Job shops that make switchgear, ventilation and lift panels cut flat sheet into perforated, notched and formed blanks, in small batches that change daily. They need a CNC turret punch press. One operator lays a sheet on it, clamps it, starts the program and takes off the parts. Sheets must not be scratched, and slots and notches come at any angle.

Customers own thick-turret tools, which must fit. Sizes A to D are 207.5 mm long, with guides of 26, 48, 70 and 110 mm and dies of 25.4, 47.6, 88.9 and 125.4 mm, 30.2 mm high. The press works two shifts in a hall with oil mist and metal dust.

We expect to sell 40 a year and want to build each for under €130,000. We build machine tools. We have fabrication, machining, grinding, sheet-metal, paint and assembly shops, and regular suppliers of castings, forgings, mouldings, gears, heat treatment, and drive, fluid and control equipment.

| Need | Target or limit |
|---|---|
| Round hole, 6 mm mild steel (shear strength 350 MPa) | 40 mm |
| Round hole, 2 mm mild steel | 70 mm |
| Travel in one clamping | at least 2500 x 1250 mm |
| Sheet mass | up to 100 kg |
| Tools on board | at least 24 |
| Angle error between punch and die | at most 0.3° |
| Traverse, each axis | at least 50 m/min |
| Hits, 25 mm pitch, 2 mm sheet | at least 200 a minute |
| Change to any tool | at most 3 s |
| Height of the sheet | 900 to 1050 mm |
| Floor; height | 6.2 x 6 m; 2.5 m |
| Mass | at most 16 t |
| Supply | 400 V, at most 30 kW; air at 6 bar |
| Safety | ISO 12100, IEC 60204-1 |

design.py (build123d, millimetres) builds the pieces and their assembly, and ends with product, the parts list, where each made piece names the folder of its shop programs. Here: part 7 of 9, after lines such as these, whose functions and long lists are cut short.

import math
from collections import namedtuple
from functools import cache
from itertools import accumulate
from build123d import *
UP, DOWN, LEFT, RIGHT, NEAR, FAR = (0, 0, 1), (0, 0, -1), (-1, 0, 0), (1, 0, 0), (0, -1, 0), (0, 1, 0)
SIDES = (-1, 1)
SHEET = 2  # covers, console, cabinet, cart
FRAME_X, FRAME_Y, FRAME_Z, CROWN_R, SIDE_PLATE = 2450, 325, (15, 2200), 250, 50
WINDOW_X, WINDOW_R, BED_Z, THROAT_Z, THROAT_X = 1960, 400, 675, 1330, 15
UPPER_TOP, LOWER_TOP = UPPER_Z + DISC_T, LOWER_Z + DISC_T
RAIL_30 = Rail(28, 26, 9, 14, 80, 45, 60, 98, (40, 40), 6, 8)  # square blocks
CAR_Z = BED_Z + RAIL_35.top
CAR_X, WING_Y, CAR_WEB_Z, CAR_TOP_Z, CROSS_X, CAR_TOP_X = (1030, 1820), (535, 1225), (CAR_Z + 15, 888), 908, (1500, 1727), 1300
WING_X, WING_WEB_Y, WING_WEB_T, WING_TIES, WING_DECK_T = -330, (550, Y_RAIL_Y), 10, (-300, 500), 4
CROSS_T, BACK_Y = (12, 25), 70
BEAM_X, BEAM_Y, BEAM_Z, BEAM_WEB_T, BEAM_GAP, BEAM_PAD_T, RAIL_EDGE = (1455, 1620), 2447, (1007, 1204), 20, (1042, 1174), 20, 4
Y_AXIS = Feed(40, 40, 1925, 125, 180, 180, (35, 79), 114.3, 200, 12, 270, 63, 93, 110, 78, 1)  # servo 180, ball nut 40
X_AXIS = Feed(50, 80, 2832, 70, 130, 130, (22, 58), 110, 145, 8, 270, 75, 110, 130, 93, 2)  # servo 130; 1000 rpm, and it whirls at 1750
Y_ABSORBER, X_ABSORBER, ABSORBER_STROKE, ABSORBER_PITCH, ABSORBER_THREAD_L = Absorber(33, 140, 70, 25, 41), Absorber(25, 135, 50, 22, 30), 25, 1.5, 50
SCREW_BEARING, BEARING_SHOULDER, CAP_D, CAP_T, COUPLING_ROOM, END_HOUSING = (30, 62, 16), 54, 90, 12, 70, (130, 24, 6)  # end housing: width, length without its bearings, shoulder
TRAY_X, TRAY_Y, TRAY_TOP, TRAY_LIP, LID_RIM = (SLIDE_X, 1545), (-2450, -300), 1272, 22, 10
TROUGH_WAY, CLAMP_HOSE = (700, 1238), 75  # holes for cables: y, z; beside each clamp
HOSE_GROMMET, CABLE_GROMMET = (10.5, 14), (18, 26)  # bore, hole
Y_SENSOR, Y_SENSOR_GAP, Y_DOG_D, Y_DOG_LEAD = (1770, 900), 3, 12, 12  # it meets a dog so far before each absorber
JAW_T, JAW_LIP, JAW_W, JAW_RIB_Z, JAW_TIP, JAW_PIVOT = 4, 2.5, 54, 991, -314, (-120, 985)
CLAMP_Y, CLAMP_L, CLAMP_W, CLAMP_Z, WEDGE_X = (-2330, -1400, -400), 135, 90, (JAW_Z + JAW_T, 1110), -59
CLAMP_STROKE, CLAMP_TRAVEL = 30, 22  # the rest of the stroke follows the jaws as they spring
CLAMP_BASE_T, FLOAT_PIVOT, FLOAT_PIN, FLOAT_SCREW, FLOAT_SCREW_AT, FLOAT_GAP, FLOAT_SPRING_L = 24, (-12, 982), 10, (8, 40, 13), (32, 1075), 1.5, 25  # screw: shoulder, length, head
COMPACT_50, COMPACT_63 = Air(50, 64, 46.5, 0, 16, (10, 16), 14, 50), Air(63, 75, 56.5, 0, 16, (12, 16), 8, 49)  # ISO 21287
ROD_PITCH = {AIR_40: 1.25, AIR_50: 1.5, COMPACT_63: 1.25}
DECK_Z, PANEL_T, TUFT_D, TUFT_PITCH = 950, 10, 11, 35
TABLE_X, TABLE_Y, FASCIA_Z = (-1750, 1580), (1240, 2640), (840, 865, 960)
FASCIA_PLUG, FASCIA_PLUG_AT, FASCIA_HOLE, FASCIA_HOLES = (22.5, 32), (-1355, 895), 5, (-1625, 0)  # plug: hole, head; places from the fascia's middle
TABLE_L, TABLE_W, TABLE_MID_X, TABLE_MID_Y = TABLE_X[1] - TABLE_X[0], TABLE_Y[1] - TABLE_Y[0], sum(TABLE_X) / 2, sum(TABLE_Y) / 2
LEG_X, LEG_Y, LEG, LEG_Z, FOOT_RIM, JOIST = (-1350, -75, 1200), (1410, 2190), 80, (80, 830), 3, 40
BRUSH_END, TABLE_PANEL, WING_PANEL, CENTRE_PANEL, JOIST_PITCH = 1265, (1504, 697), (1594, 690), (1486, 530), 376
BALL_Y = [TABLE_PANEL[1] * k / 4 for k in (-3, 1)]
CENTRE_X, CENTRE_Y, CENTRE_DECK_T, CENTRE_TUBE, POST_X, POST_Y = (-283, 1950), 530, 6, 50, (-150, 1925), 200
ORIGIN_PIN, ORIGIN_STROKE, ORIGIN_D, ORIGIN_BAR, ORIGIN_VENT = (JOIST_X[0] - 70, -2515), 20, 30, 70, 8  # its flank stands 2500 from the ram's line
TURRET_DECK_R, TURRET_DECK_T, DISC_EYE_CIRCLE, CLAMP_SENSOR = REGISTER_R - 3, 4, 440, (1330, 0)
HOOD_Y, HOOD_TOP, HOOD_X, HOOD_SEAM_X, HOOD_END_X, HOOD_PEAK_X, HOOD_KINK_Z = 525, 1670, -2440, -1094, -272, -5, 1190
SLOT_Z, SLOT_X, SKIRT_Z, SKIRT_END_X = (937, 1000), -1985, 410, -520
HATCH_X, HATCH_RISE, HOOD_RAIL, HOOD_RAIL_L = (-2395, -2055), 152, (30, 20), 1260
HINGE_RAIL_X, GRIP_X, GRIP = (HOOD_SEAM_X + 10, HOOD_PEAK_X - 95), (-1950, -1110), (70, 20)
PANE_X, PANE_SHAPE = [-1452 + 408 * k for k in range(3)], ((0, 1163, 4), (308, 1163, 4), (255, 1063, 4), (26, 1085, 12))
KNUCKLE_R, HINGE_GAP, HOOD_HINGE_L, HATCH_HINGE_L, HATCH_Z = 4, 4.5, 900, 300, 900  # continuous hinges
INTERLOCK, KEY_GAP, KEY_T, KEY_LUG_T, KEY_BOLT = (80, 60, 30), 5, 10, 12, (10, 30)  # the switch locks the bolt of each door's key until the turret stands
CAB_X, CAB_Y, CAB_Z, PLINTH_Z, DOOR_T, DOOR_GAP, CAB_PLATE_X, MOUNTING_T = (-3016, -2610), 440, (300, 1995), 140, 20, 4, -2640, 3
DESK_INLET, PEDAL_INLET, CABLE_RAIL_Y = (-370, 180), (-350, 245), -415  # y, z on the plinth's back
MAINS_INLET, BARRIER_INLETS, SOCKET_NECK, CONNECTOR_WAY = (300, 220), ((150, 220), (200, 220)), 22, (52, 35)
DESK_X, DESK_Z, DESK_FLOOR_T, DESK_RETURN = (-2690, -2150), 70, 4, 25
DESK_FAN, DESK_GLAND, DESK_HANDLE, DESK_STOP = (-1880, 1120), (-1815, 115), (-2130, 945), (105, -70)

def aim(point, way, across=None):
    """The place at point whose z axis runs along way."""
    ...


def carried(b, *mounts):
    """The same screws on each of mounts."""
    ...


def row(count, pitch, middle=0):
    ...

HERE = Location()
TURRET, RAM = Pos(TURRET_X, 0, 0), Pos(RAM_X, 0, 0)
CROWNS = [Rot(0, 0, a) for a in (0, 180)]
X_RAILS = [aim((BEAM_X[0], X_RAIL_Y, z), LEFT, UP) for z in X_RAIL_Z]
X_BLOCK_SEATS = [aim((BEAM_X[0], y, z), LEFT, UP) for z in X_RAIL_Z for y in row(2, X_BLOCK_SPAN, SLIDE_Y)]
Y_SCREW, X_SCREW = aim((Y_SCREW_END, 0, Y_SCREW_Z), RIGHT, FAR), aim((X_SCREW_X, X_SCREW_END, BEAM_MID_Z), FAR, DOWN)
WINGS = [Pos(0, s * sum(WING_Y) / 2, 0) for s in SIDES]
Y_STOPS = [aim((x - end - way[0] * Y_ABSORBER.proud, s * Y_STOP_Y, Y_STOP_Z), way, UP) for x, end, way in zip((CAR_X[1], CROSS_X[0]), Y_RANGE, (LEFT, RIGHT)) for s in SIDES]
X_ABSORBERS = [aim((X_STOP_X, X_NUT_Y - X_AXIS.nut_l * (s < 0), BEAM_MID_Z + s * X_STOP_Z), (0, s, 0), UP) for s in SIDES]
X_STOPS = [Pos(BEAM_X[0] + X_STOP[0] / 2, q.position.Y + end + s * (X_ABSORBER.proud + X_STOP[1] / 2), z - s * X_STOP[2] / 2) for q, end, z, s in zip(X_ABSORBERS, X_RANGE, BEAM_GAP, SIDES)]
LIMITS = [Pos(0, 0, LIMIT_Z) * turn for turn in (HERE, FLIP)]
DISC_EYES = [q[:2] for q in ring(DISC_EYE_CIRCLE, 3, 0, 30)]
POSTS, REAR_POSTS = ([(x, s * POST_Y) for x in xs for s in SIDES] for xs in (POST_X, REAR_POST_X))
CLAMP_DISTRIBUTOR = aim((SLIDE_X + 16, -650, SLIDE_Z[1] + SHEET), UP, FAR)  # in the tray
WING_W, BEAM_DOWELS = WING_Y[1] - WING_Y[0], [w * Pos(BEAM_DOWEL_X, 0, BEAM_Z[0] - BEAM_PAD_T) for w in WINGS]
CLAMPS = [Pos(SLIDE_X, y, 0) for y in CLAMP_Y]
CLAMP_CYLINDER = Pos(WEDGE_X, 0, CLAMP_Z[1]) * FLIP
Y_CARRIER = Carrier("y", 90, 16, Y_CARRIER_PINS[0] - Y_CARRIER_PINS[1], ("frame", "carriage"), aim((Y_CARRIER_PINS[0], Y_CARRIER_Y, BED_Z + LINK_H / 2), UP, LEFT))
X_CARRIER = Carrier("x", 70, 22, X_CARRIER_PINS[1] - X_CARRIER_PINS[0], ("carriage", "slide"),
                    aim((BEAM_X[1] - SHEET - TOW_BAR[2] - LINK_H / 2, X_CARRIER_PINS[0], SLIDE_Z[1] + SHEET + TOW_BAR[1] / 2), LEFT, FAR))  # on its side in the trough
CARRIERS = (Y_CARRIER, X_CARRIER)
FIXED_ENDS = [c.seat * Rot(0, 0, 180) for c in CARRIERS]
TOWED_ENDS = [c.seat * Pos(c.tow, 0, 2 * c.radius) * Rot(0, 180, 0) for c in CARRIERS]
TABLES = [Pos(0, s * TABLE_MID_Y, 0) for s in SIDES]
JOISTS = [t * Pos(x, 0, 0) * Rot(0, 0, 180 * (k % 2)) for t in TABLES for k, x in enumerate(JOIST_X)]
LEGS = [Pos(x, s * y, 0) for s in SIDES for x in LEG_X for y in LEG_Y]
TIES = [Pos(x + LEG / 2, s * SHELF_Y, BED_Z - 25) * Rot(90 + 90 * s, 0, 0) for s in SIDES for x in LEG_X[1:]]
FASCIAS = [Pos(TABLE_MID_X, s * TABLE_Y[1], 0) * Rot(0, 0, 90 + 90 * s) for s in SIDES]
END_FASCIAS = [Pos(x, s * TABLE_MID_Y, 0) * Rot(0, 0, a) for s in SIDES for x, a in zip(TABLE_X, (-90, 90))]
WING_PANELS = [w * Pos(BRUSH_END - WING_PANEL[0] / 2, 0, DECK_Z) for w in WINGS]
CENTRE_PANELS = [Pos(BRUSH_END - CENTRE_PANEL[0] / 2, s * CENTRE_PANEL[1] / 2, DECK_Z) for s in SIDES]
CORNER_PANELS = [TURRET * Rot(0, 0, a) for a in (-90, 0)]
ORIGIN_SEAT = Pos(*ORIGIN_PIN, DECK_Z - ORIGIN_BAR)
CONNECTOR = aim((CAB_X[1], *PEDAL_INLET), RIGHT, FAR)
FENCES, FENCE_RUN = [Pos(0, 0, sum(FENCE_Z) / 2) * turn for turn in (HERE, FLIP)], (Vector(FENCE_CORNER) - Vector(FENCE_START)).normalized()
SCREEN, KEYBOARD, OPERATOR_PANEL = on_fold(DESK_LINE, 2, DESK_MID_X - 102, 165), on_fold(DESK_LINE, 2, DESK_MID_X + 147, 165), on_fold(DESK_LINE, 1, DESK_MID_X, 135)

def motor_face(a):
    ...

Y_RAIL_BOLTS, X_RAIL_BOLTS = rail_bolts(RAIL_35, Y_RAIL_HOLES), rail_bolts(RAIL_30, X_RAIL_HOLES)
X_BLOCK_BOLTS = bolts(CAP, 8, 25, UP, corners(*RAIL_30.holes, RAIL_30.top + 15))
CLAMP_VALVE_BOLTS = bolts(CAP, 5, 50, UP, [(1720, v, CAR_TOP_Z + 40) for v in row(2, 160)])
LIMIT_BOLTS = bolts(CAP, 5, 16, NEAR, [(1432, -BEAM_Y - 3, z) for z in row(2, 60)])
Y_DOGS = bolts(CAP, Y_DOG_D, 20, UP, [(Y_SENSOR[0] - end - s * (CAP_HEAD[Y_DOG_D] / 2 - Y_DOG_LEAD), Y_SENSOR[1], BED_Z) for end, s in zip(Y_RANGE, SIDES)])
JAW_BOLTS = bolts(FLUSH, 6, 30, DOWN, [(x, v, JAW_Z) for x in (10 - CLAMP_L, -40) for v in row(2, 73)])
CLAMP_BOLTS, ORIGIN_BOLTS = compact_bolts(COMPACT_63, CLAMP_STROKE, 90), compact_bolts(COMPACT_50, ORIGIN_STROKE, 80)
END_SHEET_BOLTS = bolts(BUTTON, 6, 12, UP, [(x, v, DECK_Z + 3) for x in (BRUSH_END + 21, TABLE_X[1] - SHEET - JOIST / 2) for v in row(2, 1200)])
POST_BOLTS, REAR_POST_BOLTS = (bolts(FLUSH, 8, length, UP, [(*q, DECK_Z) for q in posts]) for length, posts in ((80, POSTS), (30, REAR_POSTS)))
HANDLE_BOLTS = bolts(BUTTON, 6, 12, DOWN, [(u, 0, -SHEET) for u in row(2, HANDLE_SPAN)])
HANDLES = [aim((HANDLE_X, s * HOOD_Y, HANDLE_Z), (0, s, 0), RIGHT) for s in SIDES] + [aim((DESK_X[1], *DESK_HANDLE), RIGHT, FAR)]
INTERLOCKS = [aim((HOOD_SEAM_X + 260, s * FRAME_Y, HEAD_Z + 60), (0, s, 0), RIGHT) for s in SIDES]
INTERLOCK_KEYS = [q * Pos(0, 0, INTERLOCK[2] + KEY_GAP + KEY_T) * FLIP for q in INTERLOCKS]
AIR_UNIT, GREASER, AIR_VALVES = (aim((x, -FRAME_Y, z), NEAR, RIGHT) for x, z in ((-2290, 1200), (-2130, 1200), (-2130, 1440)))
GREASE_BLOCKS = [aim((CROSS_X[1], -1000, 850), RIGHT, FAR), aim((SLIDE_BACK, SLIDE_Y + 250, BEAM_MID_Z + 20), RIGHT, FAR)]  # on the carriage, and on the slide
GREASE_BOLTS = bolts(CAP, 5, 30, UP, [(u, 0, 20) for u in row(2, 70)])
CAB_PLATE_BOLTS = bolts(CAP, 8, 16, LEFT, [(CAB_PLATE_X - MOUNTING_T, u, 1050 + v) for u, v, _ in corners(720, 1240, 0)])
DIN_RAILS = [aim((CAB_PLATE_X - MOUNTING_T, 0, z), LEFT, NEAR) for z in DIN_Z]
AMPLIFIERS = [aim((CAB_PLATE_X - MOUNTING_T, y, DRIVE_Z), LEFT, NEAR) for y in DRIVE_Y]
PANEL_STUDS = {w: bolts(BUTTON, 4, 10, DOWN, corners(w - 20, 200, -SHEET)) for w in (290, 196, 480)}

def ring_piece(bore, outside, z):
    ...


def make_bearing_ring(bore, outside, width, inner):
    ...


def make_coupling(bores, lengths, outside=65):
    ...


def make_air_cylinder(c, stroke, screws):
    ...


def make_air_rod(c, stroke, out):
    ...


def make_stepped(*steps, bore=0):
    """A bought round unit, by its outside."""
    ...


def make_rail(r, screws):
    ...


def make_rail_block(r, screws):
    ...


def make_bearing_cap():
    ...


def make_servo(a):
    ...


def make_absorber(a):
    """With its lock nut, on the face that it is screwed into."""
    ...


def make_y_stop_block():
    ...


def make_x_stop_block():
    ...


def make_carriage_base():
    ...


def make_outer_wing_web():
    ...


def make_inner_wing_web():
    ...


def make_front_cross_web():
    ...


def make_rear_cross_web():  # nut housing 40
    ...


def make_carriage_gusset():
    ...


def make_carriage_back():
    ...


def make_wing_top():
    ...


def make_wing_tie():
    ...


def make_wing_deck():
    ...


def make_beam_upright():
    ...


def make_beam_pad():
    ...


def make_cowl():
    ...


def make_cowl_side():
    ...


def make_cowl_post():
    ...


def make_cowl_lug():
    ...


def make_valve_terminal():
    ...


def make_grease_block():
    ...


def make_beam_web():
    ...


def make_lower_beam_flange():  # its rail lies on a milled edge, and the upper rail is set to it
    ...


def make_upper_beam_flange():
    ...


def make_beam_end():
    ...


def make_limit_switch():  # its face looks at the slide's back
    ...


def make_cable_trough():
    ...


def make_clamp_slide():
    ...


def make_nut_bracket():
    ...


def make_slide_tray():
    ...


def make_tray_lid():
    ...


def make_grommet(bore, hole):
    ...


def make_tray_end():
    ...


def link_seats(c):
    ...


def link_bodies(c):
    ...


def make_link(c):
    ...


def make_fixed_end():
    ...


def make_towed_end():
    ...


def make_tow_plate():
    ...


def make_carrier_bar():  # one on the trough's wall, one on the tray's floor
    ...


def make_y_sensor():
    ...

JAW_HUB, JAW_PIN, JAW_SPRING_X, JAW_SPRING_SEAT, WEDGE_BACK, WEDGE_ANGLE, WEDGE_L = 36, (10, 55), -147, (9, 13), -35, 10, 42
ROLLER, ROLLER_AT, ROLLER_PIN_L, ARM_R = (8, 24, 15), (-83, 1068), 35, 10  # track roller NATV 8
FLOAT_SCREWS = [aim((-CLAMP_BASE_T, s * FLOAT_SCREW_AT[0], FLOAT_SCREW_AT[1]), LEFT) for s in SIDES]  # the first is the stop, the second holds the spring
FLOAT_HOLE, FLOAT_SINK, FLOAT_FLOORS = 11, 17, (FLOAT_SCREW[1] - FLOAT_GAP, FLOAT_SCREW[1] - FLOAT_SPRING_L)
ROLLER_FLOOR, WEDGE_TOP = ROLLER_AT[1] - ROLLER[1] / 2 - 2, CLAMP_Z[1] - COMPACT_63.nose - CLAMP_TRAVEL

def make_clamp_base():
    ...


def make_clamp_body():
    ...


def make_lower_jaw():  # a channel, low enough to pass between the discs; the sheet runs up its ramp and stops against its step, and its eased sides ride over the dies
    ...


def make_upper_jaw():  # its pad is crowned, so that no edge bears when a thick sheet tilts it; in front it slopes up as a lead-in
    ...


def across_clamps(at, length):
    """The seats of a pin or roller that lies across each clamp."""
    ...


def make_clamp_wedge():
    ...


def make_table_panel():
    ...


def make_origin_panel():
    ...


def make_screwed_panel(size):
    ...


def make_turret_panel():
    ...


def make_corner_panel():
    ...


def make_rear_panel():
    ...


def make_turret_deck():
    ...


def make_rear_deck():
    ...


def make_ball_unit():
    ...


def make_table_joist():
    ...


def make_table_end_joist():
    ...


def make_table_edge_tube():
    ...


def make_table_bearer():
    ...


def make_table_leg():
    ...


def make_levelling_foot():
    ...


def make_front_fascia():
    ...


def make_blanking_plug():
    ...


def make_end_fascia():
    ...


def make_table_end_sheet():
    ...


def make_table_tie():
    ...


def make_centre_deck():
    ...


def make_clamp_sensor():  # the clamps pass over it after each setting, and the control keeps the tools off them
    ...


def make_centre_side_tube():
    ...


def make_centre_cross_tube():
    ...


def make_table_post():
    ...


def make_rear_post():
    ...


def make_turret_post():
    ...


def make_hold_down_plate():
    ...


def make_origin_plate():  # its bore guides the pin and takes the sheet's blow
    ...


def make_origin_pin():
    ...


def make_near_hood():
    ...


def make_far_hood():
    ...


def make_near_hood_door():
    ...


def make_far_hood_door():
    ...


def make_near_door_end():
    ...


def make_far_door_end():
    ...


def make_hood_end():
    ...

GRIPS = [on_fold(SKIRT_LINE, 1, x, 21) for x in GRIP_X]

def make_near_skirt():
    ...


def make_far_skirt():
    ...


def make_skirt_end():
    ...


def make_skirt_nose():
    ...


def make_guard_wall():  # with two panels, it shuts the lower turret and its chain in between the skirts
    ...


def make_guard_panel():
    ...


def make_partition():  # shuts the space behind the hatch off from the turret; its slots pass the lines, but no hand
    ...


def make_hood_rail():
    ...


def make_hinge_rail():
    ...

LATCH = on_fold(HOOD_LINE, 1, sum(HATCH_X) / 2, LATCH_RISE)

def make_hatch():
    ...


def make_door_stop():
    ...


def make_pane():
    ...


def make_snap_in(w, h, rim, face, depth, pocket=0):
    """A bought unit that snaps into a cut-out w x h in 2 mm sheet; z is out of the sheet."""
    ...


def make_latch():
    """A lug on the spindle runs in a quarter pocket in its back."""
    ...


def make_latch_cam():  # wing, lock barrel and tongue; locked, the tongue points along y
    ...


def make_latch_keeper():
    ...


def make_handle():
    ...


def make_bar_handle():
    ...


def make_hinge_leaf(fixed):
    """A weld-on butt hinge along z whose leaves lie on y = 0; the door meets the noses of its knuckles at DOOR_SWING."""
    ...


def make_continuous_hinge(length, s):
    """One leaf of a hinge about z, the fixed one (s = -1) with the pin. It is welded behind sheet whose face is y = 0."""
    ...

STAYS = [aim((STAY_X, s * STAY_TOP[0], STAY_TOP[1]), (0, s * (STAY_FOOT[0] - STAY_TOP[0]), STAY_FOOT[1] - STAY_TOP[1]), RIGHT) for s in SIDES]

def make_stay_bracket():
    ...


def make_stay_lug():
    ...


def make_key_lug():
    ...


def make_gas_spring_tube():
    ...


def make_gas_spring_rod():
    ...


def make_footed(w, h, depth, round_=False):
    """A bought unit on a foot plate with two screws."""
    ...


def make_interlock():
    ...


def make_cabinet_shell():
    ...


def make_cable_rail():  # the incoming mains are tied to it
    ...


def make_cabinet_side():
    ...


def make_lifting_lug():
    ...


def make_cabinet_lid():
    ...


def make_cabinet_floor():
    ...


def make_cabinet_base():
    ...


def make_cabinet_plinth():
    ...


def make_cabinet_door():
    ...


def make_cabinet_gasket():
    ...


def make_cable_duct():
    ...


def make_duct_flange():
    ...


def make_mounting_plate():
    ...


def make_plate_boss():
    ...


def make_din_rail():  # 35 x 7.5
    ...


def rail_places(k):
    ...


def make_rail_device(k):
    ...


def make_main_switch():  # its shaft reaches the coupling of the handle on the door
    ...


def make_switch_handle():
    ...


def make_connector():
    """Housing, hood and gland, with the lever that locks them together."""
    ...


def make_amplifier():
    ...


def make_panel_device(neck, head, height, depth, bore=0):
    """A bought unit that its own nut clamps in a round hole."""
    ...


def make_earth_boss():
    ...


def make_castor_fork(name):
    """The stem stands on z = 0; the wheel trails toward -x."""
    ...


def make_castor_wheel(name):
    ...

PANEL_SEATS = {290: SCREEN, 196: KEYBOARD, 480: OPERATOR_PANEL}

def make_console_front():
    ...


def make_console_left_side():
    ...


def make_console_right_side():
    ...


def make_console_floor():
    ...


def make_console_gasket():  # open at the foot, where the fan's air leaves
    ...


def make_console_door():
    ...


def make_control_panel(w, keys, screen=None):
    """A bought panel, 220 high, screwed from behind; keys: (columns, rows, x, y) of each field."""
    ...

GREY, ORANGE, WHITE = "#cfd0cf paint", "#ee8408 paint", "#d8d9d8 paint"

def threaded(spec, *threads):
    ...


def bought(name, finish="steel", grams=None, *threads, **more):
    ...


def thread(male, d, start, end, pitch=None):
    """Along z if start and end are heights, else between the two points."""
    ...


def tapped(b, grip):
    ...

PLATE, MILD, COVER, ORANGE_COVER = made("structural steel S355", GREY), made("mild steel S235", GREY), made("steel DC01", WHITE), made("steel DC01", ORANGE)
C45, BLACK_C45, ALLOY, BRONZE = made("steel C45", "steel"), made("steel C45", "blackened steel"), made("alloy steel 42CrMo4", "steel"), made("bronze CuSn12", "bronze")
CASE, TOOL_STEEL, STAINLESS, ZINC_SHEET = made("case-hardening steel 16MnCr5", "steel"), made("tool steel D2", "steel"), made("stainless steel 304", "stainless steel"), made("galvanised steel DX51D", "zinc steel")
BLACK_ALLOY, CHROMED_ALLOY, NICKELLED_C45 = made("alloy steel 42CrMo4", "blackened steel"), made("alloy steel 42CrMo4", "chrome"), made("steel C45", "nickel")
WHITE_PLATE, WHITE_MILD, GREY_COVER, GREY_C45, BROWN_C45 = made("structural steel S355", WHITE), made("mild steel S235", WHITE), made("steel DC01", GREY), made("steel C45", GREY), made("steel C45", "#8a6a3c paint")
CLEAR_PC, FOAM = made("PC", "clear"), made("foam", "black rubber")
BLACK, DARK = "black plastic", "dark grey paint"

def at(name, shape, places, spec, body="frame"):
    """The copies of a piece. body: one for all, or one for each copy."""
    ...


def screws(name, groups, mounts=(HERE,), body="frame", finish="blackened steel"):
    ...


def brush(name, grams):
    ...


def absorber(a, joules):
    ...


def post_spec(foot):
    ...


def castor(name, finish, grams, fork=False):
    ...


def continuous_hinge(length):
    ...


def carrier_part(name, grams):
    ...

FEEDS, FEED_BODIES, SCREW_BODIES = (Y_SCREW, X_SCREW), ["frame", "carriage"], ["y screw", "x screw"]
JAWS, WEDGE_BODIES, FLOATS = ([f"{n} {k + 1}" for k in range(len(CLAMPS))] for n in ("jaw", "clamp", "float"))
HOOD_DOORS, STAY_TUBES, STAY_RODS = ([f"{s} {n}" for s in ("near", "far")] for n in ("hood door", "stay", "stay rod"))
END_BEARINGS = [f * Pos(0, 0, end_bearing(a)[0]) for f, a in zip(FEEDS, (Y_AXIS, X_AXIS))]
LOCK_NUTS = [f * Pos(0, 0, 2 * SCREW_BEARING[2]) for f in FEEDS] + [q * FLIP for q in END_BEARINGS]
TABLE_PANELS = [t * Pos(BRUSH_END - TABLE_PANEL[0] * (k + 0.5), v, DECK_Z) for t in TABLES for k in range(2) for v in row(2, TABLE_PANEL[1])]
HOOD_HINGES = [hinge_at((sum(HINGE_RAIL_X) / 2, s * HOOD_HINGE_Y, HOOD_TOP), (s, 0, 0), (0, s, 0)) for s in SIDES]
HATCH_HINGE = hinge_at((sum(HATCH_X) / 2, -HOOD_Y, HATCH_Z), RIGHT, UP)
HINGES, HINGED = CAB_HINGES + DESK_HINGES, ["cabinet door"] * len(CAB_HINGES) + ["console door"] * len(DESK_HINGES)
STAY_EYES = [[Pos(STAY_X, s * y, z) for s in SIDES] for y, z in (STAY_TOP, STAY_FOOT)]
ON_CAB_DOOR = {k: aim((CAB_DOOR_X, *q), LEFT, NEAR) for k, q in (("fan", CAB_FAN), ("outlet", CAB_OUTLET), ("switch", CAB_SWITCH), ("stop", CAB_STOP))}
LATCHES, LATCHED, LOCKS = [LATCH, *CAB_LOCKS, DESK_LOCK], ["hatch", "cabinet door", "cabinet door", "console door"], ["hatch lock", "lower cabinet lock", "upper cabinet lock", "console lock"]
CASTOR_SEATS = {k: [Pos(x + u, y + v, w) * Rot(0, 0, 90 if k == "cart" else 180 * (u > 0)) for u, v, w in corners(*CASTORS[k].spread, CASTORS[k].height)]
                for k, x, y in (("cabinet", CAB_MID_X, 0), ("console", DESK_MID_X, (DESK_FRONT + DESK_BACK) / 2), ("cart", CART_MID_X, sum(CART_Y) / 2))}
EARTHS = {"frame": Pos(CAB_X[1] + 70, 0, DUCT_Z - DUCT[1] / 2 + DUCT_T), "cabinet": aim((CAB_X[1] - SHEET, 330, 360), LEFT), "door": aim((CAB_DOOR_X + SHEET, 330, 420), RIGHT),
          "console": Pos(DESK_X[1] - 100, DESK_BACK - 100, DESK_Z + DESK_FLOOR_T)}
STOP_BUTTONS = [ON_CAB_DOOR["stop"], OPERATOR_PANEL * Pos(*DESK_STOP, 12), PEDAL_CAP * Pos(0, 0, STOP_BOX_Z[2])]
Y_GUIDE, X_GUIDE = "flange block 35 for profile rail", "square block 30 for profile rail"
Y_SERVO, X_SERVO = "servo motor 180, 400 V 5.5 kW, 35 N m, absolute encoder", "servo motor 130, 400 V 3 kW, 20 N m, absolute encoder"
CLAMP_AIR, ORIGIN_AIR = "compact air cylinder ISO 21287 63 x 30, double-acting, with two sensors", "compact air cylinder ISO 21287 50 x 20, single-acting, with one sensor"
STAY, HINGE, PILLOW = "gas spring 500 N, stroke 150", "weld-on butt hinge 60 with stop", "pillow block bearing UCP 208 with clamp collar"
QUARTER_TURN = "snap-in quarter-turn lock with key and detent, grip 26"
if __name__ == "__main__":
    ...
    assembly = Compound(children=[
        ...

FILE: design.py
        *at("End bearing inner", make_bearing_ring(*SCREW_BEARING, True), END_BEARINGS[0], bought("BEARING 6206"), "y screw"),  # End bearing inner
        *at("End bearing outer", make_bearing_ring(*SCREW_BEARING, False), END_BEARINGS[0], bought("BEARING 6206")),  # End bearing outer
        *at("Bearing cap", make_bearing_cap(), list(FEEDS), C45, FEED_BODIES),  # Bearing cap
        *at("Lock nut", make_stepped(0, (40, 1), (45, 10), bore=30), LOCK_NUTS, bought("self-locking bearing nut M30 x 1.5 with friction ring, size KM 6", "steel", 60, thread(False, 30, 0, 10, 1.5)), SCREW_BODIES * 2),  # Lock nut
        *at("Y coupling", make_coupling((25, Y_AXIS.shaft[0]), (35, 56, 90)), Y_SCREW * Pos(0, 0, 55), bought("clamp jaw coupling 25 / 35", "aluminium", 600), "y screw"),  # Y coupling
        *at("X coupling", make_coupling((25, X_AXIS.shaft[0]), (35, 56, 90)), X_SCREW * Pos(0, 0, 55), bought("clamp jaw coupling 25 / 22", "aluminium", 600), "x screw"),  # X coupling
        *at("Y motor", make_servo(Y_AXIS), Y_SCREW, bought(Y_SERVO, DARK, 29000)),  # Y motor
        *at("Y motor shaft", make_stepped(111, (Y_AXIS.shaft[0], motor_face(Y_AXIS) + 30)), Y_SCREW, bought(Y_SERVO, "steel", 820), "y screw"),  # Y motor shaft
        *at("X motor", make_servo(X_AXIS), X_SCREW, bought(X_SERVO, DARK, 13200), "carriage"),  # X motor
        *at("X motor shaft", make_stepped(111, (X_AXIS.shaft[0], motor_face(X_AXIS) + 30)), X_SCREW, bought(X_SERVO, "steel", 260), "x screw"),  # X motor shaft
        *at("Y stop block", make_y_stop_block(), Y_STOPS, threaded(PLATE, thread(False, Y_ABSORBER.d, -ABSORBER_THREAD_L, 0, ABSORBER_PITCH))),  # Y stop block
        *at("Y shock absorber", make_absorber(Y_ABSORBER), Y_STOPS, absorber(Y_ABSORBER, 600)),  # Y shock absorber
        *at("X stop block", make_x_stop_block(), X_STOPS, WHITE_PLATE, "carriage"),  # X stop block
        *at("X shock absorber", make_absorber(X_ABSORBER), X_ABSORBERS, absorber(X_ABSORBER, 420), "slide"),  # X shock absorber

        *at("Carriage base", make_carriage_base(), HERE, threaded(PLATE, thread(False, 12, (*Y_SENSOR, CAR_Z), (*Y_SENSOR, CAR_WEB_Z[0]), 1)), "carriage"),  # Carriage base
        *at("Outer wing web", make_outer_wing_web(), [Pos(0, s * WING_WEB_Y[1], 0) for s in SIDES], PLATE, "carriage"),  # Outer wing web
        *at("Inner wing web", make_inner_wing_web(), [Pos(0, s * WING_WEB_Y[0], 0) for s in SIDES], PLATE, "carriage"),  # Inner wing web
        *at("Front cross web", make_front_cross_web(), HERE, PLATE, "carriage"),  # Front cross web
        *at("Rear cross web", make_rear_cross_web(), HERE, PLATE, "carriage"),  # Rear cross web
        *at("Carriage gusset", make_carriage_gusset(), [Pos(0, s * (WING_WEB_Y[0] + 10), 0) for s in SIDES], PLATE, "carriage"),  # Carriage gusset
        *at("Carriage back", make_carriage_back(), [Pos(0, -BACK_Y - WING_WEB_Y[0], 0), HERE], PLATE, "carriage"),  # Carriage back
        *at("Wing top", make_wing_top(), WINGS, PLATE, "carriage"),  # Wing top
        *at("Wing tie", make_wing_tie(), [Pos(x, s * sum(WING_WEB_Y) / 2, 0) for s in SIDES for x in WING_TIES], MILD, "carriage"),  # Wing tie
        *at("Wing deck", make_wing_deck(), WINGS, MILD, "carriage"),  # Wing deck
        *at("Beam upright", make_beam_upright(), [w * Pos(0, v, 0) for w in WINGS for v in row(2, WING_W - 25)], PLATE, "carriage"),  # Beam upright
        *at("Beam pad", make_beam_pad(), WINGS, PLATE, "carriage"),  # Beam pad
        *at("Wing panel", make_screwed_panel(WING_PANEL), WING_PANELS, brush("brush panel 1593 x 689, nylon tufts", 11500), "carriage"),  # Wing panel
        *at("Cowl", make_cowl(), WINGS, ORANGE_COVER, "carriage"),  # Cowl
        *at("Cowl side", make_cowl_side(), [w * Pos(0, v, 0) for w in WINGS for v in (0, WING_W - SHEET)], ORANGE_COVER, "carriage"),  # Cowl side
        *at("Cowl post", make_cowl_post(), [w * Pos(0, v, 0) for w in WINGS for v in row(2, WING_W - 2 * SHEET - 10)], MILD, "carriage"),  # Cowl post
        *at("Cowl lug", make_cowl_lug(), WINGS, MILD, "carriage"),  # Cowl lug
        *at("Valve terminal", make_valve_terminal(), WINGS[0], bought("air valve terminal with a detented 5/2 valve for the clamps, 24 V 4 W", "aluminium", 1200), "carriage"),  # Valve terminal
        *at("Junction box", make_valve_terminal(), WINGS[1], bought("sensor junction box, eight ports, 24 V", DARK, 900), "carriage"),  # Junction box
        *at("Grease distributor", make_grease_block(), GREASE_BLOCKS, bought("grease distributor, six metering outlets", "brass", 380), ["carriage", "slide"]),  # Grease distributor
        *screws("Distributor screw", GREASE_BOLTS, GREASE_BLOCKS, ["carriage", "slide"]),  # Distributor screw
        *screws("Terminal screw", CLAMP_VALVE_BOLTS, WINGS, "carriage"),  # Terminal screw
        *at("Y sensor", make_y_sensor(), Pos(*Y_SENSOR, CAR_WEB_Z[0]), bought("inductive overtravel sensor M12 with lock nut, 24 V, range 4", "nickel", 35, thread(True, 12, -48, 0, 1)), "carriage"),  # Y sensor
        *screws("Y dog", Y_DOGS),  # Y dog

        *at("Beam web", make_beam_web(), HERE, WHITE_PLATE, "carriage"),  # Beam web
        *at("Lower beam flange", make_lower_beam_flange(), HERE, WHITE_PLATE, "carriage"),  # Lower beam flange
        *at("Upper beam flange", make_upper_beam_flange(), HERE, WHITE_PLATE, "carriage"),  # Upper beam flange
        *at("Beam end", make_beam_end(), [HERE, Pos(0, 2 * BEAM_Y + 3, 0)], WHITE_MILD, "carriage"),  # Beam end
        *at("Limit switch", make_limit_switch(), LIMITS, bought("inductive overtravel sensor 24 V, range 10", BLACK, 220, *tapped(LIMIT_BOLTS, 3)), "carriage"),  # Limit switch
        *at("X rail", make_rail(RAIL_30, X_RAIL_BOLTS), X_RAILS, bought("profile rail 30 x 3680", "steel", 16500), "carriage"),  # X rail
        *at("Cable trough", make_cable_trough(), HERE, STAINLESS, "carriage"),  # Cable trough
        *at("Cable grommet", make_grommet(*CABLE_GROMMET), [aim((BEAM_X[1], s * TROUGH_WAY[0], TROUGH_WAY[1]), RIGHT) for s in SIDES], bought("snap-in grommet 18 for a hole of 26", "black rubber", 3, material="rubber EPDM"), "carriage"),  # Cable grommet
        *at("X block", make_rail_block(RAIL_30, X_BLOCK_BOLTS), X_BLOCK_SEATS, bought(X_GUIDE, "steel", 900, *tapped(X_BLOCK_BOLTS, 15)), "slide"),  # X block
        *at("Clamp slide", make_clamp_slide(), HERE, C45, "slide"),  # Clamp slide
        *at("Nut bracket", make_nut_bracket(), HERE, threaded(BLACK_C45, *[thread(False, X_ABSORBER.d, q.position, (q * Pos(0, 0, -ABSORBER_THREAD_L)).position, ABSORBER_PITCH) for q in X_ABSORBERS]), "slide"),  # Nut bracket
        *at("Slide tray", make_slide_tray(), HERE, STAINLESS, "slide"),  # Slide tray
        *at("Tray end", make_tray_end(), HERE, STAINLESS, "slide"),  # Tray end
        *at("Tray lid", make_tray_lid(), HERE, ORANGE_COVER, "slide"),  # Tray lid
        *at("Hose grommet", make_grommet(*HOSE_GROMMET), [aim((TRAY_X[0], y - CLAMP_HOSE, TROUGH_WAY[1]), LEFT) for y in CLAMP_Y], bought("snap-in grommet 10 for a hole of 14", "black rubber", 1, material="rubber EPDM"), "slide"),  # Hose grommet
        *at("Clamp distributor", make_footed(80, 24, 42), CLAMP_DISTRIBUTOR, bought("clamp distributor: pilot-operated check valve, pressure switch, three pairs of outlets and three sensor sockets, 24 V", "aluminium", 250), "slide"),  # Clamp distributor
        *at("Clamp base", make_clamp_base(), CLAMPS, threaded(BROWN_C45, *[thread(False, 6, q.position, (q * Pos(0, 0, -11.5)).position) for q in FLOAT_SCREWS]), "slide"),  # Clamp base
        *at("Float pin", make_stepped(0, (FLOAT_PIN, CLAMP_W)), across_clamps(FLOAT_PIVOT, CLAMP_W), bought("ISO2338 10x90"), "slide"),  # Float pin
        *at("Float screw", make_stepped(-11, (6, 0), FLOAT_SCREW[:2], (FLOAT_SCREW[2], FLOAT_SCREW[1] + 5.5)), [c * q for c in CLAMPS for q in FLOAT_SCREWS], bought("shoulder screw ISO 7379 8 x 40, M6", "blackened steel", 23, thread(True, 6, -11, 0)), "slide"),  # Float screw
        *at("Float spring", ring_piece(8.5, 12.5, (0, FLOAT_SPRING_L)), [c * FLOAT_SCREWS[1] * Pos(0, 0, FLOAT_FLOORS[1]) for c in CLAMPS], bought("compression spring 2 x 12.5, 7 active coils, ground, free length 32", "steel", 7), "slide"),  # Float spring
        *at("Clamp body", make_clamp_body(), CLAMPS, BROWN_C45, FLOATS),  # Clamp body
        *at("Lower jaw", make_lower_jaw(), CLAMPS, BLACK_ALLOY, FLOATS),  # Lower jaw
        *screws("Jaw screw", JAW_BOLTS, CLAMPS, FLOATS),  # Jaw screw
        *at("Upper jaw", make_upper_jaw(), CLAMPS, BLACK_ALLOY, JAWS),  # Upper jaw
        *at("Jaw pin", make_stepped(0, JAW_PIN), across_clamps(JAW_PIVOT, JAW_PIN[1]), bought("ISO2338 10x55"), FLOATS),  # Jaw pin
        *at("Jaw roller", ring_piece(*ROLLER[:2], (0, ROLLER[2])), across_clamps(ROLLER_AT, ROLLER[2]), bought("needle bearing track roller NATV 8", "steel", 48), JAWS),  # Jaw roller
        *at("Roller pin", make_stepped(0, (ROLLER[0], ROLLER_PIN_L)), across_clamps(ROLLER_AT, ROLLER_PIN_L), bought("ISO2338 8x35"), JAWS),  # Roller pin
        *at("Jaw spring", ring_piece(5.6, 8, (0, JAW_SPRING_SEAT[1])), [c * Pos(JAW_SPRING_X, 0, CLAMP_Z[0]) for c in CLAMPS], bought("compression spring 1.2 x 8, 5 active coils, ground, free length 18", "steel", 1.3), FLOATS),  # Jaw spring
        *at("Clamp wedge", make_clamp_wedge(), CLAMPS, threaded(CASE, thread(False, 12, (WEDGE_X, 0, WEDGE_TOP), (WEDGE_X, 0, WEDGE_TOP - 18), ROD_PITCH[COMPACT_63])), WEDGE_BODIES),  # Clamp wedge
        *at("Clamp cylinder", make_air_cylinder(COMPACT_63, CLAMP_STROKE, CLAMP_BOLTS), [c * CLAMP_CYLINDER for c in CLAMPS], bought(CLAMP_AIR, "aluminium", 780), FLOATS),  # Clamp cylinder
        *at("Clamp cylinder rod", make_air_rod(COMPACT_63, CLAMP_STROKE, CLAMP_TRAVEL), [c * CLAMP_CYLINDER for c in CLAMPS], bought(CLAMP_AIR, "chrome", 180, thread(True, 12, 30, 46, ROD_PITCH[COMPACT_63])), WEDGE_BODIES),  # Clamp cylinder rod
        *screws("Clamp cylinder screw", carried(CLAMP_BOLTS, CLAMP_CYLINDER), CLAMPS, FLOATS),  # Clamp cylinder screw

        *at("Tow plate", make_tow_plate(), TOWED_ENDS[0], MILD, "carriage"),  # Tow plate
        *at("Carrier bar", make_carrier_bar(), [FIXED_ENDS[1], TOWED_ENDS[1]], STAINLESS, X_CARRIER.ends),  # Carrier bar
        *at("Carrier fixed end", make_fixed_end(), FIXED_ENDS, carrier_part("end bracket with pins and comb", 30), [c.ends[0] for c in CARRIERS]),  # Carrier fixed end
        *at("Carrier towed end", make_towed_end(), TOWED_ENDS, carrier_part("end bracket with bores and comb", 30), [c.ends[1] for c in CARRIERS]),  # Carrier towed end
        *at("Y carrier link", make_link(Y_CARRIER), link_seats(Y_CARRIER), carrier_part(f"link for radius {Y_CARRIER.radius}", 35), link_bodies(Y_CARRIER)),  # Y carrier link
        *at("X carrier link", make_link(X_CARRIER), link_seats(X_CARRIER), carrier_part(f"link for radius {X_CARRIER.radius}", 35), link_bodies(X_CARRIER)),  # X carrier link

        *at("Table post", make_table_post(), [Pos(*q, 0) for q in POSTS], post_spec(BED_Z)),  # Table post
        *at("Centre deck", make_centre_deck(), HERE, threaded(MILD, thread(False, 18, (*CLAMP_SENSOR, DECK_Z), (*CLAMP_SENSOR, DECK_Z - CENTRE_DECK_T), 1))),  # Centre deck
        *at("Clamp sensor", make_clamp_sensor(), Pos(*CLAMP_SENSOR, DECK_Z), bought("inductive sensor M18 with lock nut, 24 V, range 8", "nickel", 60, thread(True, 18, -26, 0, 1))),  # Clamp sensor
        *at("Centre side tube", make_centre_side_tube(), [Pos(0, s * (CENTRE_Y - CENTRE_TUBE / 2), 0) for s in SIDES], MILD),  # Centre side tube
        *at("Centre cross tube", make_centre_cross_tube(), [Pos(x, 0, 0) for x in POST_X], MILD),  # Centre cross tube
        *screws("Post screw", POST_BOLTS),  # Post screw
        *at("Hold-down plate", make_hold_down_plate(), HERE, C45),  # Hold-down plate
        *at("Centre panel", make_screwed_panel(CENTRE_PANEL), CENTRE_PANELS, brush("brush panel 1485 x 529, nylon tufts", 8300)),  # Centre panel
        *at("Corner panel", make_corner_panel(), CORNER_PANELS, brush("brush panel 316 x 316, nylon tufts, cut to an arc", 500)),  # Corner panel
        *at("Turret post", make_turret_post(), [TURRET * Pos(*q, 0) for q in DISC_EYES], post_spec(LOWER_TOP), "lower turret"),  # Turret post
        *at("Turret deck", make_turret_deck(), TURRET, MILD, "lower turret"),  # Turret deck
        *at("Turret panel", make_turret_panel(), TURRET, brush("round brush panel 624, nylon tufts", 3200), "lower turret"),  # Turret panel
        *at("Rear post", make_rear_post(), [Pos(*q, 0) for q in REAR_POSTS], post_spec(BED_Z)),  # Rear post
        *at("Rear deck", make_rear_deck(), HERE, MILD),  # Rear deck
        *at("Rear panel", make_rear_panel(), TURRET, brush("brush panel 1010 x 1040, nylon tufts, cut to an arc", 8800)),  # Rear panel
        *at("Table edge tube", make_table_edge_tube(), FASCIAS + [Pos(TABLE_MID_X, s * TABLE_Y[0], 0) * Rot(0, 0, 90 - 90 * s) for s in SIDES], MILD),  # Table edge tube
        *at("Table joist", make_table_joist(), JOISTS, MILD),  # Table joist
        *at("Table end joist", make_table_end_joist(), [t * Pos(x, 0, 0) for t in TABLES for x in (TABLE_X[0] + SHEET + JOIST / 2, BRUSH_END + 21, TABLE_X[1] - SHEET - JOIST / 2)], MILD),  # Table end joist
        *at("Table bearer", make_table_bearer(), [Pos(0, s * y, 0) for s in SIDES for y in LEG_Y], MILD),  # Table bearer
        *at("Table leg", make_table_leg(), LEGS, WHITE_MILD),  # Table leg
        *at("Levelling foot", make_levelling_foot(), LEGS, bought("levelling foot M20 with lock nut and insert for 80 x 3 tube", BLACK, 700)),  # Levelling foot
        *at("Table tie", make_table_tie(), TIES, WHITE_MILD),  # Table tie
        *at("Front fascia", make_front_fascia(), FASCIAS, ORANGE_COVER),  # Front fascia
        *at("Blanking plug", make_blanking_plug(), [f * aim((FASCIA_PLUG_AT[0], 0, FASCIA_PLUG_AT[1]), NEAR) for f in FASCIAS], bought("snap-in blanking plug 22.5", "#ee8408 plastic", 4, material="PA6")),  # Blanking plug
        *at("End fascia", make_end_fascia(), END_FASCIAS, ORANGE_COVER),  # End fascia
        *at("Table end sheet", make_table_end_sheet(), TABLES, STAINLESS),  # Table end sheet
        *screws("End sheet screw", END_SHEET_BOLTS, TABLES, finish="zinc steel"),  # End sheet screw
        *at("Table panel", make_table_panel(), TABLE_PANELS[1:], brush("brush panel 1503 x 696, nylon tufts", 11000)),  # Table panel
        *at("Origin panel", make_origin_panel(), TABLE_PANELS[0], brush("brush panel 1503 x 696, nylon tufts, with a hole of 50", 11000)),  # Origin panel
        *at("Ball unit", make_ball_unit(), [j * Pos(0, v, DECK_Z + PANEL_T) for j in JOISTS for v in BALL_Y], bought("ball transfer unit 16 with M8 stud", "zinc steel", 90, thread(True, 8, -PANEL_T - 8, 0))),  # Ball unit
        *at("Origin plate", make_origin_plate(), ORIGIN_SEAT, MILD),  # Origin plate
        *at("Origin cylinder", make_air_cylinder(COMPACT_50, ORIGIN_STROKE, ORIGIN_BOLTS), ORIGIN_SEAT, bought(ORIGIN_AIR, "aluminium", 500)),  # Origin cylinder
        *at("Origin rod", make_air_rod(COMPACT_50, ORIGIN_STROKE, 0), ORIGIN_SEAT, bought(ORIGIN_AIR, "chrome", 120, thread(True, 10, 14, 30)), "origin pin"),  # Origin rod
        *screws("Origin screw", ORIGIN_BOLTS, ORIGIN_SEAT),  # Origin screw
        *at("Origin pin", make_origin_pin(), ORIGIN_SEAT, threaded(CASE, thread(False, 10, 14, 31)), "origin pin"),  # Origin pin

        *at("Hood rail", make_hood_rail(), [Pos((HOOD_X + HOOD_SEAM_X) / 2 + shift, s * (FRAME_Y + HOOD_RAIL[0] / 2), z) for s in SIDES for shift, z in ((0, HOOD_TOP - SHEET - HOOD_RAIL[1] / 2), (250, SKIRT_Z + SHEET + HOOD_RAIL[1] / 2))], MILD),  # Hood rail
        *at("Hinge rail", make_hinge_rail(), [Pos(0, s * (FRAME_Y + HOOD_RAIL[0] / 2), 0) for s in SIDES], MILD),  # Hinge rail
        *at("Partition", make_partition(), HERE, COVER),  # Partition
        *at("Near hood", make_near_hood(), HERE, COVER),  # Near hood
        *at("Far hood", make_far_hood(), HERE, COVER),  # Far hood
        *at("Hood end", make_hood_end(), [Pos(HOOD_X + SHEET / 2, 0, 0) * c for c in CROWNS], COVER),  # Hood end
        *at("Near skirt", make_near_skirt(), HERE, COVER),  # Near skirt
        *at("Far skirt", make_far_skirt(), HERE, COVER),  # Far skirt
        *at("Skirt end", make_skirt_end(), [Pos(HOOD_X + SHEET / 2, 0, 0) * c for c in CROWNS], COVER),  # Skirt end
        *at("Skirt nose", make_skirt_nose(), [Pos(SKIRT_END_X - SHEET / 2, 0, 0) * c for c in CROWNS], COVER),  # Skirt nose
        *at("Guard wall", make_guard_wall(), HERE, GREY_COVER),  # Guard wall
        *at("Guard panel", make_guard_panel(), FENCES, GREY_COVER),  # Guard panel
        *at("Skirt grip", make_snap_in(*GRIP, 3, 4, 10, 1), [c * Pos(x, 0, 0) * q for q in GRIPS for c, x in zip(CROWNS, (0, -sum(GRIP_X)))], bought("snap-in recessed grip 70 x 20", BLACK, 15)),  # Skirt grip
        *at("Near hood door", make_near_hood_door(), HERE, COVER, HOOD_DOORS[0]),  # Near hood door
        *at("Far hood door", make_far_hood_door(), HERE, COVER, HOOD_DOORS[1]),  # Far hood door
        *at("Near door end", make_near_door_end(), HERE, COVER, HOOD_DOORS[0]),  # Near door end
        *at("Far door end", make_far_door_end(), HERE, COVER, HOOD_DOORS[1]),  # Far door end
        *at("Hatch", make_hatch(), HERE, ORANGE_COVER, "hatch"),  # Hatch
        *at("Door stop", make_door_stop(), [Pos(x, s * (HOOD_Y - SHEET - 20), z) for x, s, z in ((HOOD_SEAM_X, -1, 1025), (HOOD_SEAM_X, 1, 1025), (HATCH_X[0] + 4, -1, 1250))], MILD),  # Door stop
        *at("Pane", make_pane(), [Pos(x, s * (HOOD_Y - SHEET - 2), 0) for s in SIDES for x in PANE_X], CLEAR_PC, [n for d in HOOD_DOORS for n in ("frame", d, d)]),  # Pane
        *at("Handle", make_handle(), HANDLES[:2], bought("bridge handle 132", BLACK, 90, *tapped(HANDLE_BOLTS, SHEET)), HOOD_DOORS),  # Handle
        *at("Console handle", make_bar_handle(), HANDLES[2], bought("tubular handle 20 x 132", "aluminium", 180, *tapped(HANDLE_BOLTS, SHEET))),  # Console handle
        *at("Hood hinge", make_continuous_hinge(HOOD_HINGE_L, -1), HOOD_HINGES, continuous_hinge(HOOD_HINGE_L)),  # Hood hinge
        *at("Hood hinge leaf", make_continuous_hinge(HOOD_HINGE_L, 1), HOOD_HINGES, continuous_hinge(HOOD_HINGE_L), HOOD_DOORS),  # Hood hinge leaf

        *at("Hatch hinge", make_continuous_hinge(HATCH_HINGE_L, -1), HATCH_HINGE, continuous_hinge(HATCH_HINGE_L)),  # Hatch hinge
        *at("Hatch hinge leaf", make_continuous_hinge(HATCH_HINGE_L, 1), HATCH_HINGE, continuous_hinge(HATCH_HINGE_L), "hatch"),  # Hatch hinge leaf
        *at("Hinge", make_hinge_leaf(True), HINGES, bought(HINGE, WHITE, 60, material="mild steel S235")),  # Hinge
        *at("Hinge leaf", make_hinge_leaf(False), HINGES, bought(HINGE, WHITE, 40, material="mild steel S235"), HINGED),  # Hinge leaf
        *at("Latch", make_latch(), LATCHES, bought(QUARTER_TURN, BLACK, 70), LATCHED),  # Latch
        *at("Latch cam", make_latch_cam(), LATCHES, bought(QUARTER_TURN, "zinc steel", 70), LOCKS),  # Latch cam
        *at("Latch keeper", make_latch_keeper(), LATCH, MILD),  # Latch keeper
        *at("Stay bracket", make_stay_bracket(), [q * Rot(90 - 90 * s, 0, 0) for q, s in zip(STAY_EYES[0], SIDES)], MILD),  # Stay bracket
        *at("Stay lug", make_stay_lug(), [q * Rot(90 + 90 * s, 0, 0) for q, s in zip(STAY_EYES[1], SIDES)], MILD, HOOD_DOORS),  # Stay lug
        *at("Stay screw", make_stepped(-11, (6, 0), (8, 12.4), (13, 18)), [q * aim((6.2, 0, 0), LEFT) for q in STAY_EYES[0] + STAY_EYES[1]], bought("shoulder screw ISO 7379 8 x 12, M6", "blackened steel", 13, thread(True, 6, -11, 0)), ["frame", "frame", *HOOD_DOORS]),  # Stay screw
        *at("Gas spring tube", make_gas_spring_tube(), STAYS, bought(STAY, "black paint", 280), STAY_TUBES),  # Gas spring tube
        *at("Gas spring rod", make_gas_spring_rod(), STAYS, bought(STAY, "chrome", 140), STAY_RODS),  # Gas spring rod
        *at("Interlock", make_interlock(), INTERLOCKS, bought("guard-locking safety switch 24 V, two channels, locked by spring, released by solenoid, 1000 N", "red plastic", 350)),  # Interlock
        *at("Key lug", make_key_lug(), [HERE, Pos(2 * INTERLOCKS[0].position.X, 0, 0) * CROWNS[1]], MILD, HOOD_DOORS),  # Key lug
        *at("Interlock key", make_stepped(-8, (5, 0), (30, KEY_T), (6, KEY_BOLT[1] - 8), KEY_BOLT), INTERLOCK_KEYS, bought("coded locking bolt for safety switch, with M5 stud", "stainless steel", 35, thread(True, 5, -8, 0)), HOOD_DOORS),  # Interlock key
        *at("Air unit", make_footed(60, 220, 90, True), AIR_UNIT, bought("air service unit G1/2: dump valve, filter, regulator 6 bar, pressure switch", "aluminium", 1400)),  # Air unit
        *at("Greaser", make_footed(80, 240, 110, True), GREASER, bought("automatic grease pump 1 l, 24 V 30 W", DARK, 2500)),  # Greaser
        *at("Frame valves", make_footed(80, 110, 70), AIR_VALVES, bought("air valve terminal, one 5/2 and two 3/2 valves, 24 V 3 W", "aluminium", 900)),  # Frame valves

        *at("Cable duct", make_cable_duct(), HERE, MILD),  # Cable duct
        *at("Duct flange", make_duct_flange(), HERE, MILD),  # Duct flange
        *at("Cabinet shell", make_cabinet_shell(), HERE, COVER),  # Cabinet shell
        *at("Cabinet side", make_cabinet_side(), HERE, COVER),  # Cabinet side
        *at("Cable rail", make_cable_rail(), HERE, WHITE_MILD),  # Cable rail
        *at("Lifting lug", make_lifting_lug(), [Pos(CAB_X[1] - 60, s * 230, CAB_Z[1]) for s in SIDES], MILD),  # Lifting lug
        *at("Cabinet lid", make_cabinet_lid(), HERE, COVER),  # Cabinet lid
        *at("Cabinet floor", make_cabinet_floor(), HERE, COVER),  # Cabinet floor
        *at("Cabinet base", make_cabinet_base(), HERE, WHITE_MILD),  # Cabinet base
        *at("Cabinet plinth", make_cabinet_plinth(), HERE, COVER),  # Cabinet plinth
        *at("Cabinet door", make_cabinet_door(), HERE, COVER, "cabinet door"),  # Cabinet door
        *at("Cabinet gasket", make_cabinet_gasket(), HERE, FOAM),  # Cabinet gasket
        *at("Earth boss", make_earth_boss(), list(EARTHS.values()), bought("weld-on earthing boss with screw M6 and toothed washer", "steel", 35, material="mild steel S235"), ["frame", "frame", "cabinet door", "frame"]),  # Earth boss
        *at("Plate boss", make_plate_boss(), CAB_PLATE_BOLTS.places, MILD),  # Plate boss
        *at("Mounting plate", make_mounting_plate(), HERE, ZINC_SHEET),  # Mounting plate
        *at("DIN rail", make_din_rail(), DIN_RAILS, bought("DIN rail 35 x 7.5 x 700", "zinc steel", 230)),  # DIN rail
        *at("Terminal row", make_rail_device("terminals"), rail_places("terminals"), bought("clip-on terminal blocks, 90 ways with earth terminals", "grey plastic", 1200)),  # Terminal row
        *at("Control unit", make_rail_device("control"), rail_places("control"), bought("clip-on CNC input, output and ram control unit, 24 V 40 W", "yellow plastic", 1500)),  # Control unit
        *at("Safety relay", make_rail_device("relay"), rail_places("relay"), bought("clip-on safety relay 24 V with delayed contacts, valve feedback and standstill monitor", "yellow plastic", 300)),  # Safety relay
        *at("Barrier relay", make_rail_device("barrier"), rail_places("barrier"), bought("clip-on safety relay 24 V for two light barriers, with restart interlock", "yellow plastic", 300)),  # Barrier relay
        *at("Power supply", make_rail_device("supply"), rail_places("supply"), bought("clip-on power supply 400 V to 24 V 20 A", "aluminium", 1400)),  # Power supply
        *at("Circuit breaker", make_rail_device("breaker"), rail_places("breaker"), bought("clip-on circuit breaker, three poles, 400 V 40 A", "white plastic", 350)),  # Circuit breaker
        *at("Branch breaker", make_rail_device("branch"), rail_places("branch"), bought("clip-on circuit breaker, three poles, 400 V 16 A", "white plastic", 350)),  # Branch breaker
        *at("Small breaker", make_rail_device("small"), rail_places("small"), bought("clip-on circuit breaker, three poles, 400 V 6 A", "white plastic", 350)),  # Small breaker
        *at("Circuit protector", make_rail_device("protector"), rail_places("protector"), bought("clip-on electronic circuit protector 24 V, eight channels of 4 A", "grey plastic", 300)),  # Circuit protector
        *at("Contactor", make_rail_device("contactor"), rail_places("contactor"), bought("clip-on contactor 400 V 40 A, coil 24 V", "grey plastic", 550)),  # Contactor
        *at("Index amplifier", make_amplifier(), AMPLIFIERS[:2], bought("servo amplifier 400 V 3 A", "yellow plastic", 3500)),  # Index amplifier
        *at("Servo amplifier", make_amplifier(), AMPLIFIERS[2:], bought("servo amplifier 400 V 16 A", "yellow plastic", 5000)),  # Servo amplifier
        *at("Main switch", make_main_switch(), rail_places("switch"), bought("clip-on main switch 400 V 63 A with extension shaft", "grey plastic", 400)),  # Main switch
        *at("Switch handle", make_switch_handle(), ON_CAB_DOOR["switch"], bought("lockable door-coupling handle that holds the door shut while switched on, clamp nut", "red plastic", 120), "cabinet door"),  # Switch handle
        *at("Filter fan", make_snap_in(125, 125, 14, 8, 60, 9), [ON_CAB_DOOR["fan"], aim((DESK_X[1], *DESK_FAN), RIGHT, FAR)], bought("snap-in filter fan 24 V 5 W", "#b9b29a plastic", 500), ["cabinet door", "frame"]),  # Filter fan
        *at("Outlet filter", make_snap_in(125, 125, 14, 8, 18, 9), ON_CAB_DOOR["outlet"], bought("snap-in air outlet grille with filter mat", "#b9b29a plastic", 120), "cabinet door"),  # Outlet filter
        *at("Stop button", make_stepped(-30, (22.5, 0), (30, 14), (40, 28)), STOP_BUTTONS, bought("emergency stop 22, two contacts 24 V, clamp ring", "red plastic", 70), ["cabinet door", "frame", "frame"]),  # Stop button
        *at("Conduit gland", make_panel_device(40, 48, 44, 10, 20), [aim((CAB_X[1], *q), RIGHT) for q in (DESK_INLET, MAINS_INLET)] + [aim((DESK_X[1], *DESK_GLAND), RIGHT)], bought("conduit gland M40, clamp nut", "nickel", 160)),  # Conduit gland
        *at("Pedal connector", make_connector(), CONNECTOR, bought("heavy-duty connector 6B with hood and locking lever, 24 V", "aluminium", 330)),  # Pedal connector
        *at("Cabinet castor", make_castor_fork("cabinet"), CASTOR_SEATS["cabinet"], castor("cabinet", "zinc steel", 600, True)),  # Cabinet castor
        *at("Cabinet wheel", make_castor_wheel("cabinet"), CASTOR_SEATS["cabinet"], castor("cabinet", "white plastic", 250)),  # Cabinet wheel

        *at("Console front", make_console_front(), HERE, COVER),  # Console front
        *at("Console left side", make_console_left_side(), Pos(DESK_X[0] + SHEET / 2, 0, 0), COVER),  # Console left side
        *at("Console right side", make_console_right_side(), Pos(DESK_X[1] - SHEET / 2, 0, 0), COVER),  # Console right side
        *at("Console floor", make_console_floor(), HERE, MILD),  # Console floor
        *at("Console door", make_console_door(), HERE, COVER, "console door"),  # Console door
        *at("Console gasket", make_console_gasket(), HERE, FOAM),  # Console gasket
        *at("Screen", make_control_panel(290, [(10, 1, 0, -92)], (211, 158)), SCREEN, bought("CNC display unit 10.4 in, 24 V 40 W", "#a9abb0 plastic", 2500, *tapped(PANEL_STUDS[290], SHEET))),  # Screen
        *at("Keyboard", make_control_panel(196, [(8, 6, 0, 38), (8, 3, 0, -62)]), KEYBOARD, bought("CNC keyboard unit, 24 V 2 W", "#b4b2ac plastic", 900, *tapped(PANEL_STUDS[196], SHEET))),  # Keyboard
        *at("Operator panel", make_control_panel(480, [(14, 8, -95, 0)]), OPERATOR_PANEL, bought("machine operator panel with hand wheel, 24 V 10 W", "#55555c plastic", 2200, *tapped(PANEL_STUDS[480], SHEET))),  # Operator panel
        *screws("Panel screw", [carried(PANEL_STUDS[w], seat) for w, seat in PANEL_SEATS.items()]),  # Panel screw
        *at("Console castor", make_castor_fork("console"), CASTOR_SEATS["console"], castor("console", "zinc steel", 150, True)),  # Console castor
        *at("Console wheel", make_castor_wheel("console"), CASTOR_SEATS["console"], castor("console", "white plastic", 50)),  # Console wheel
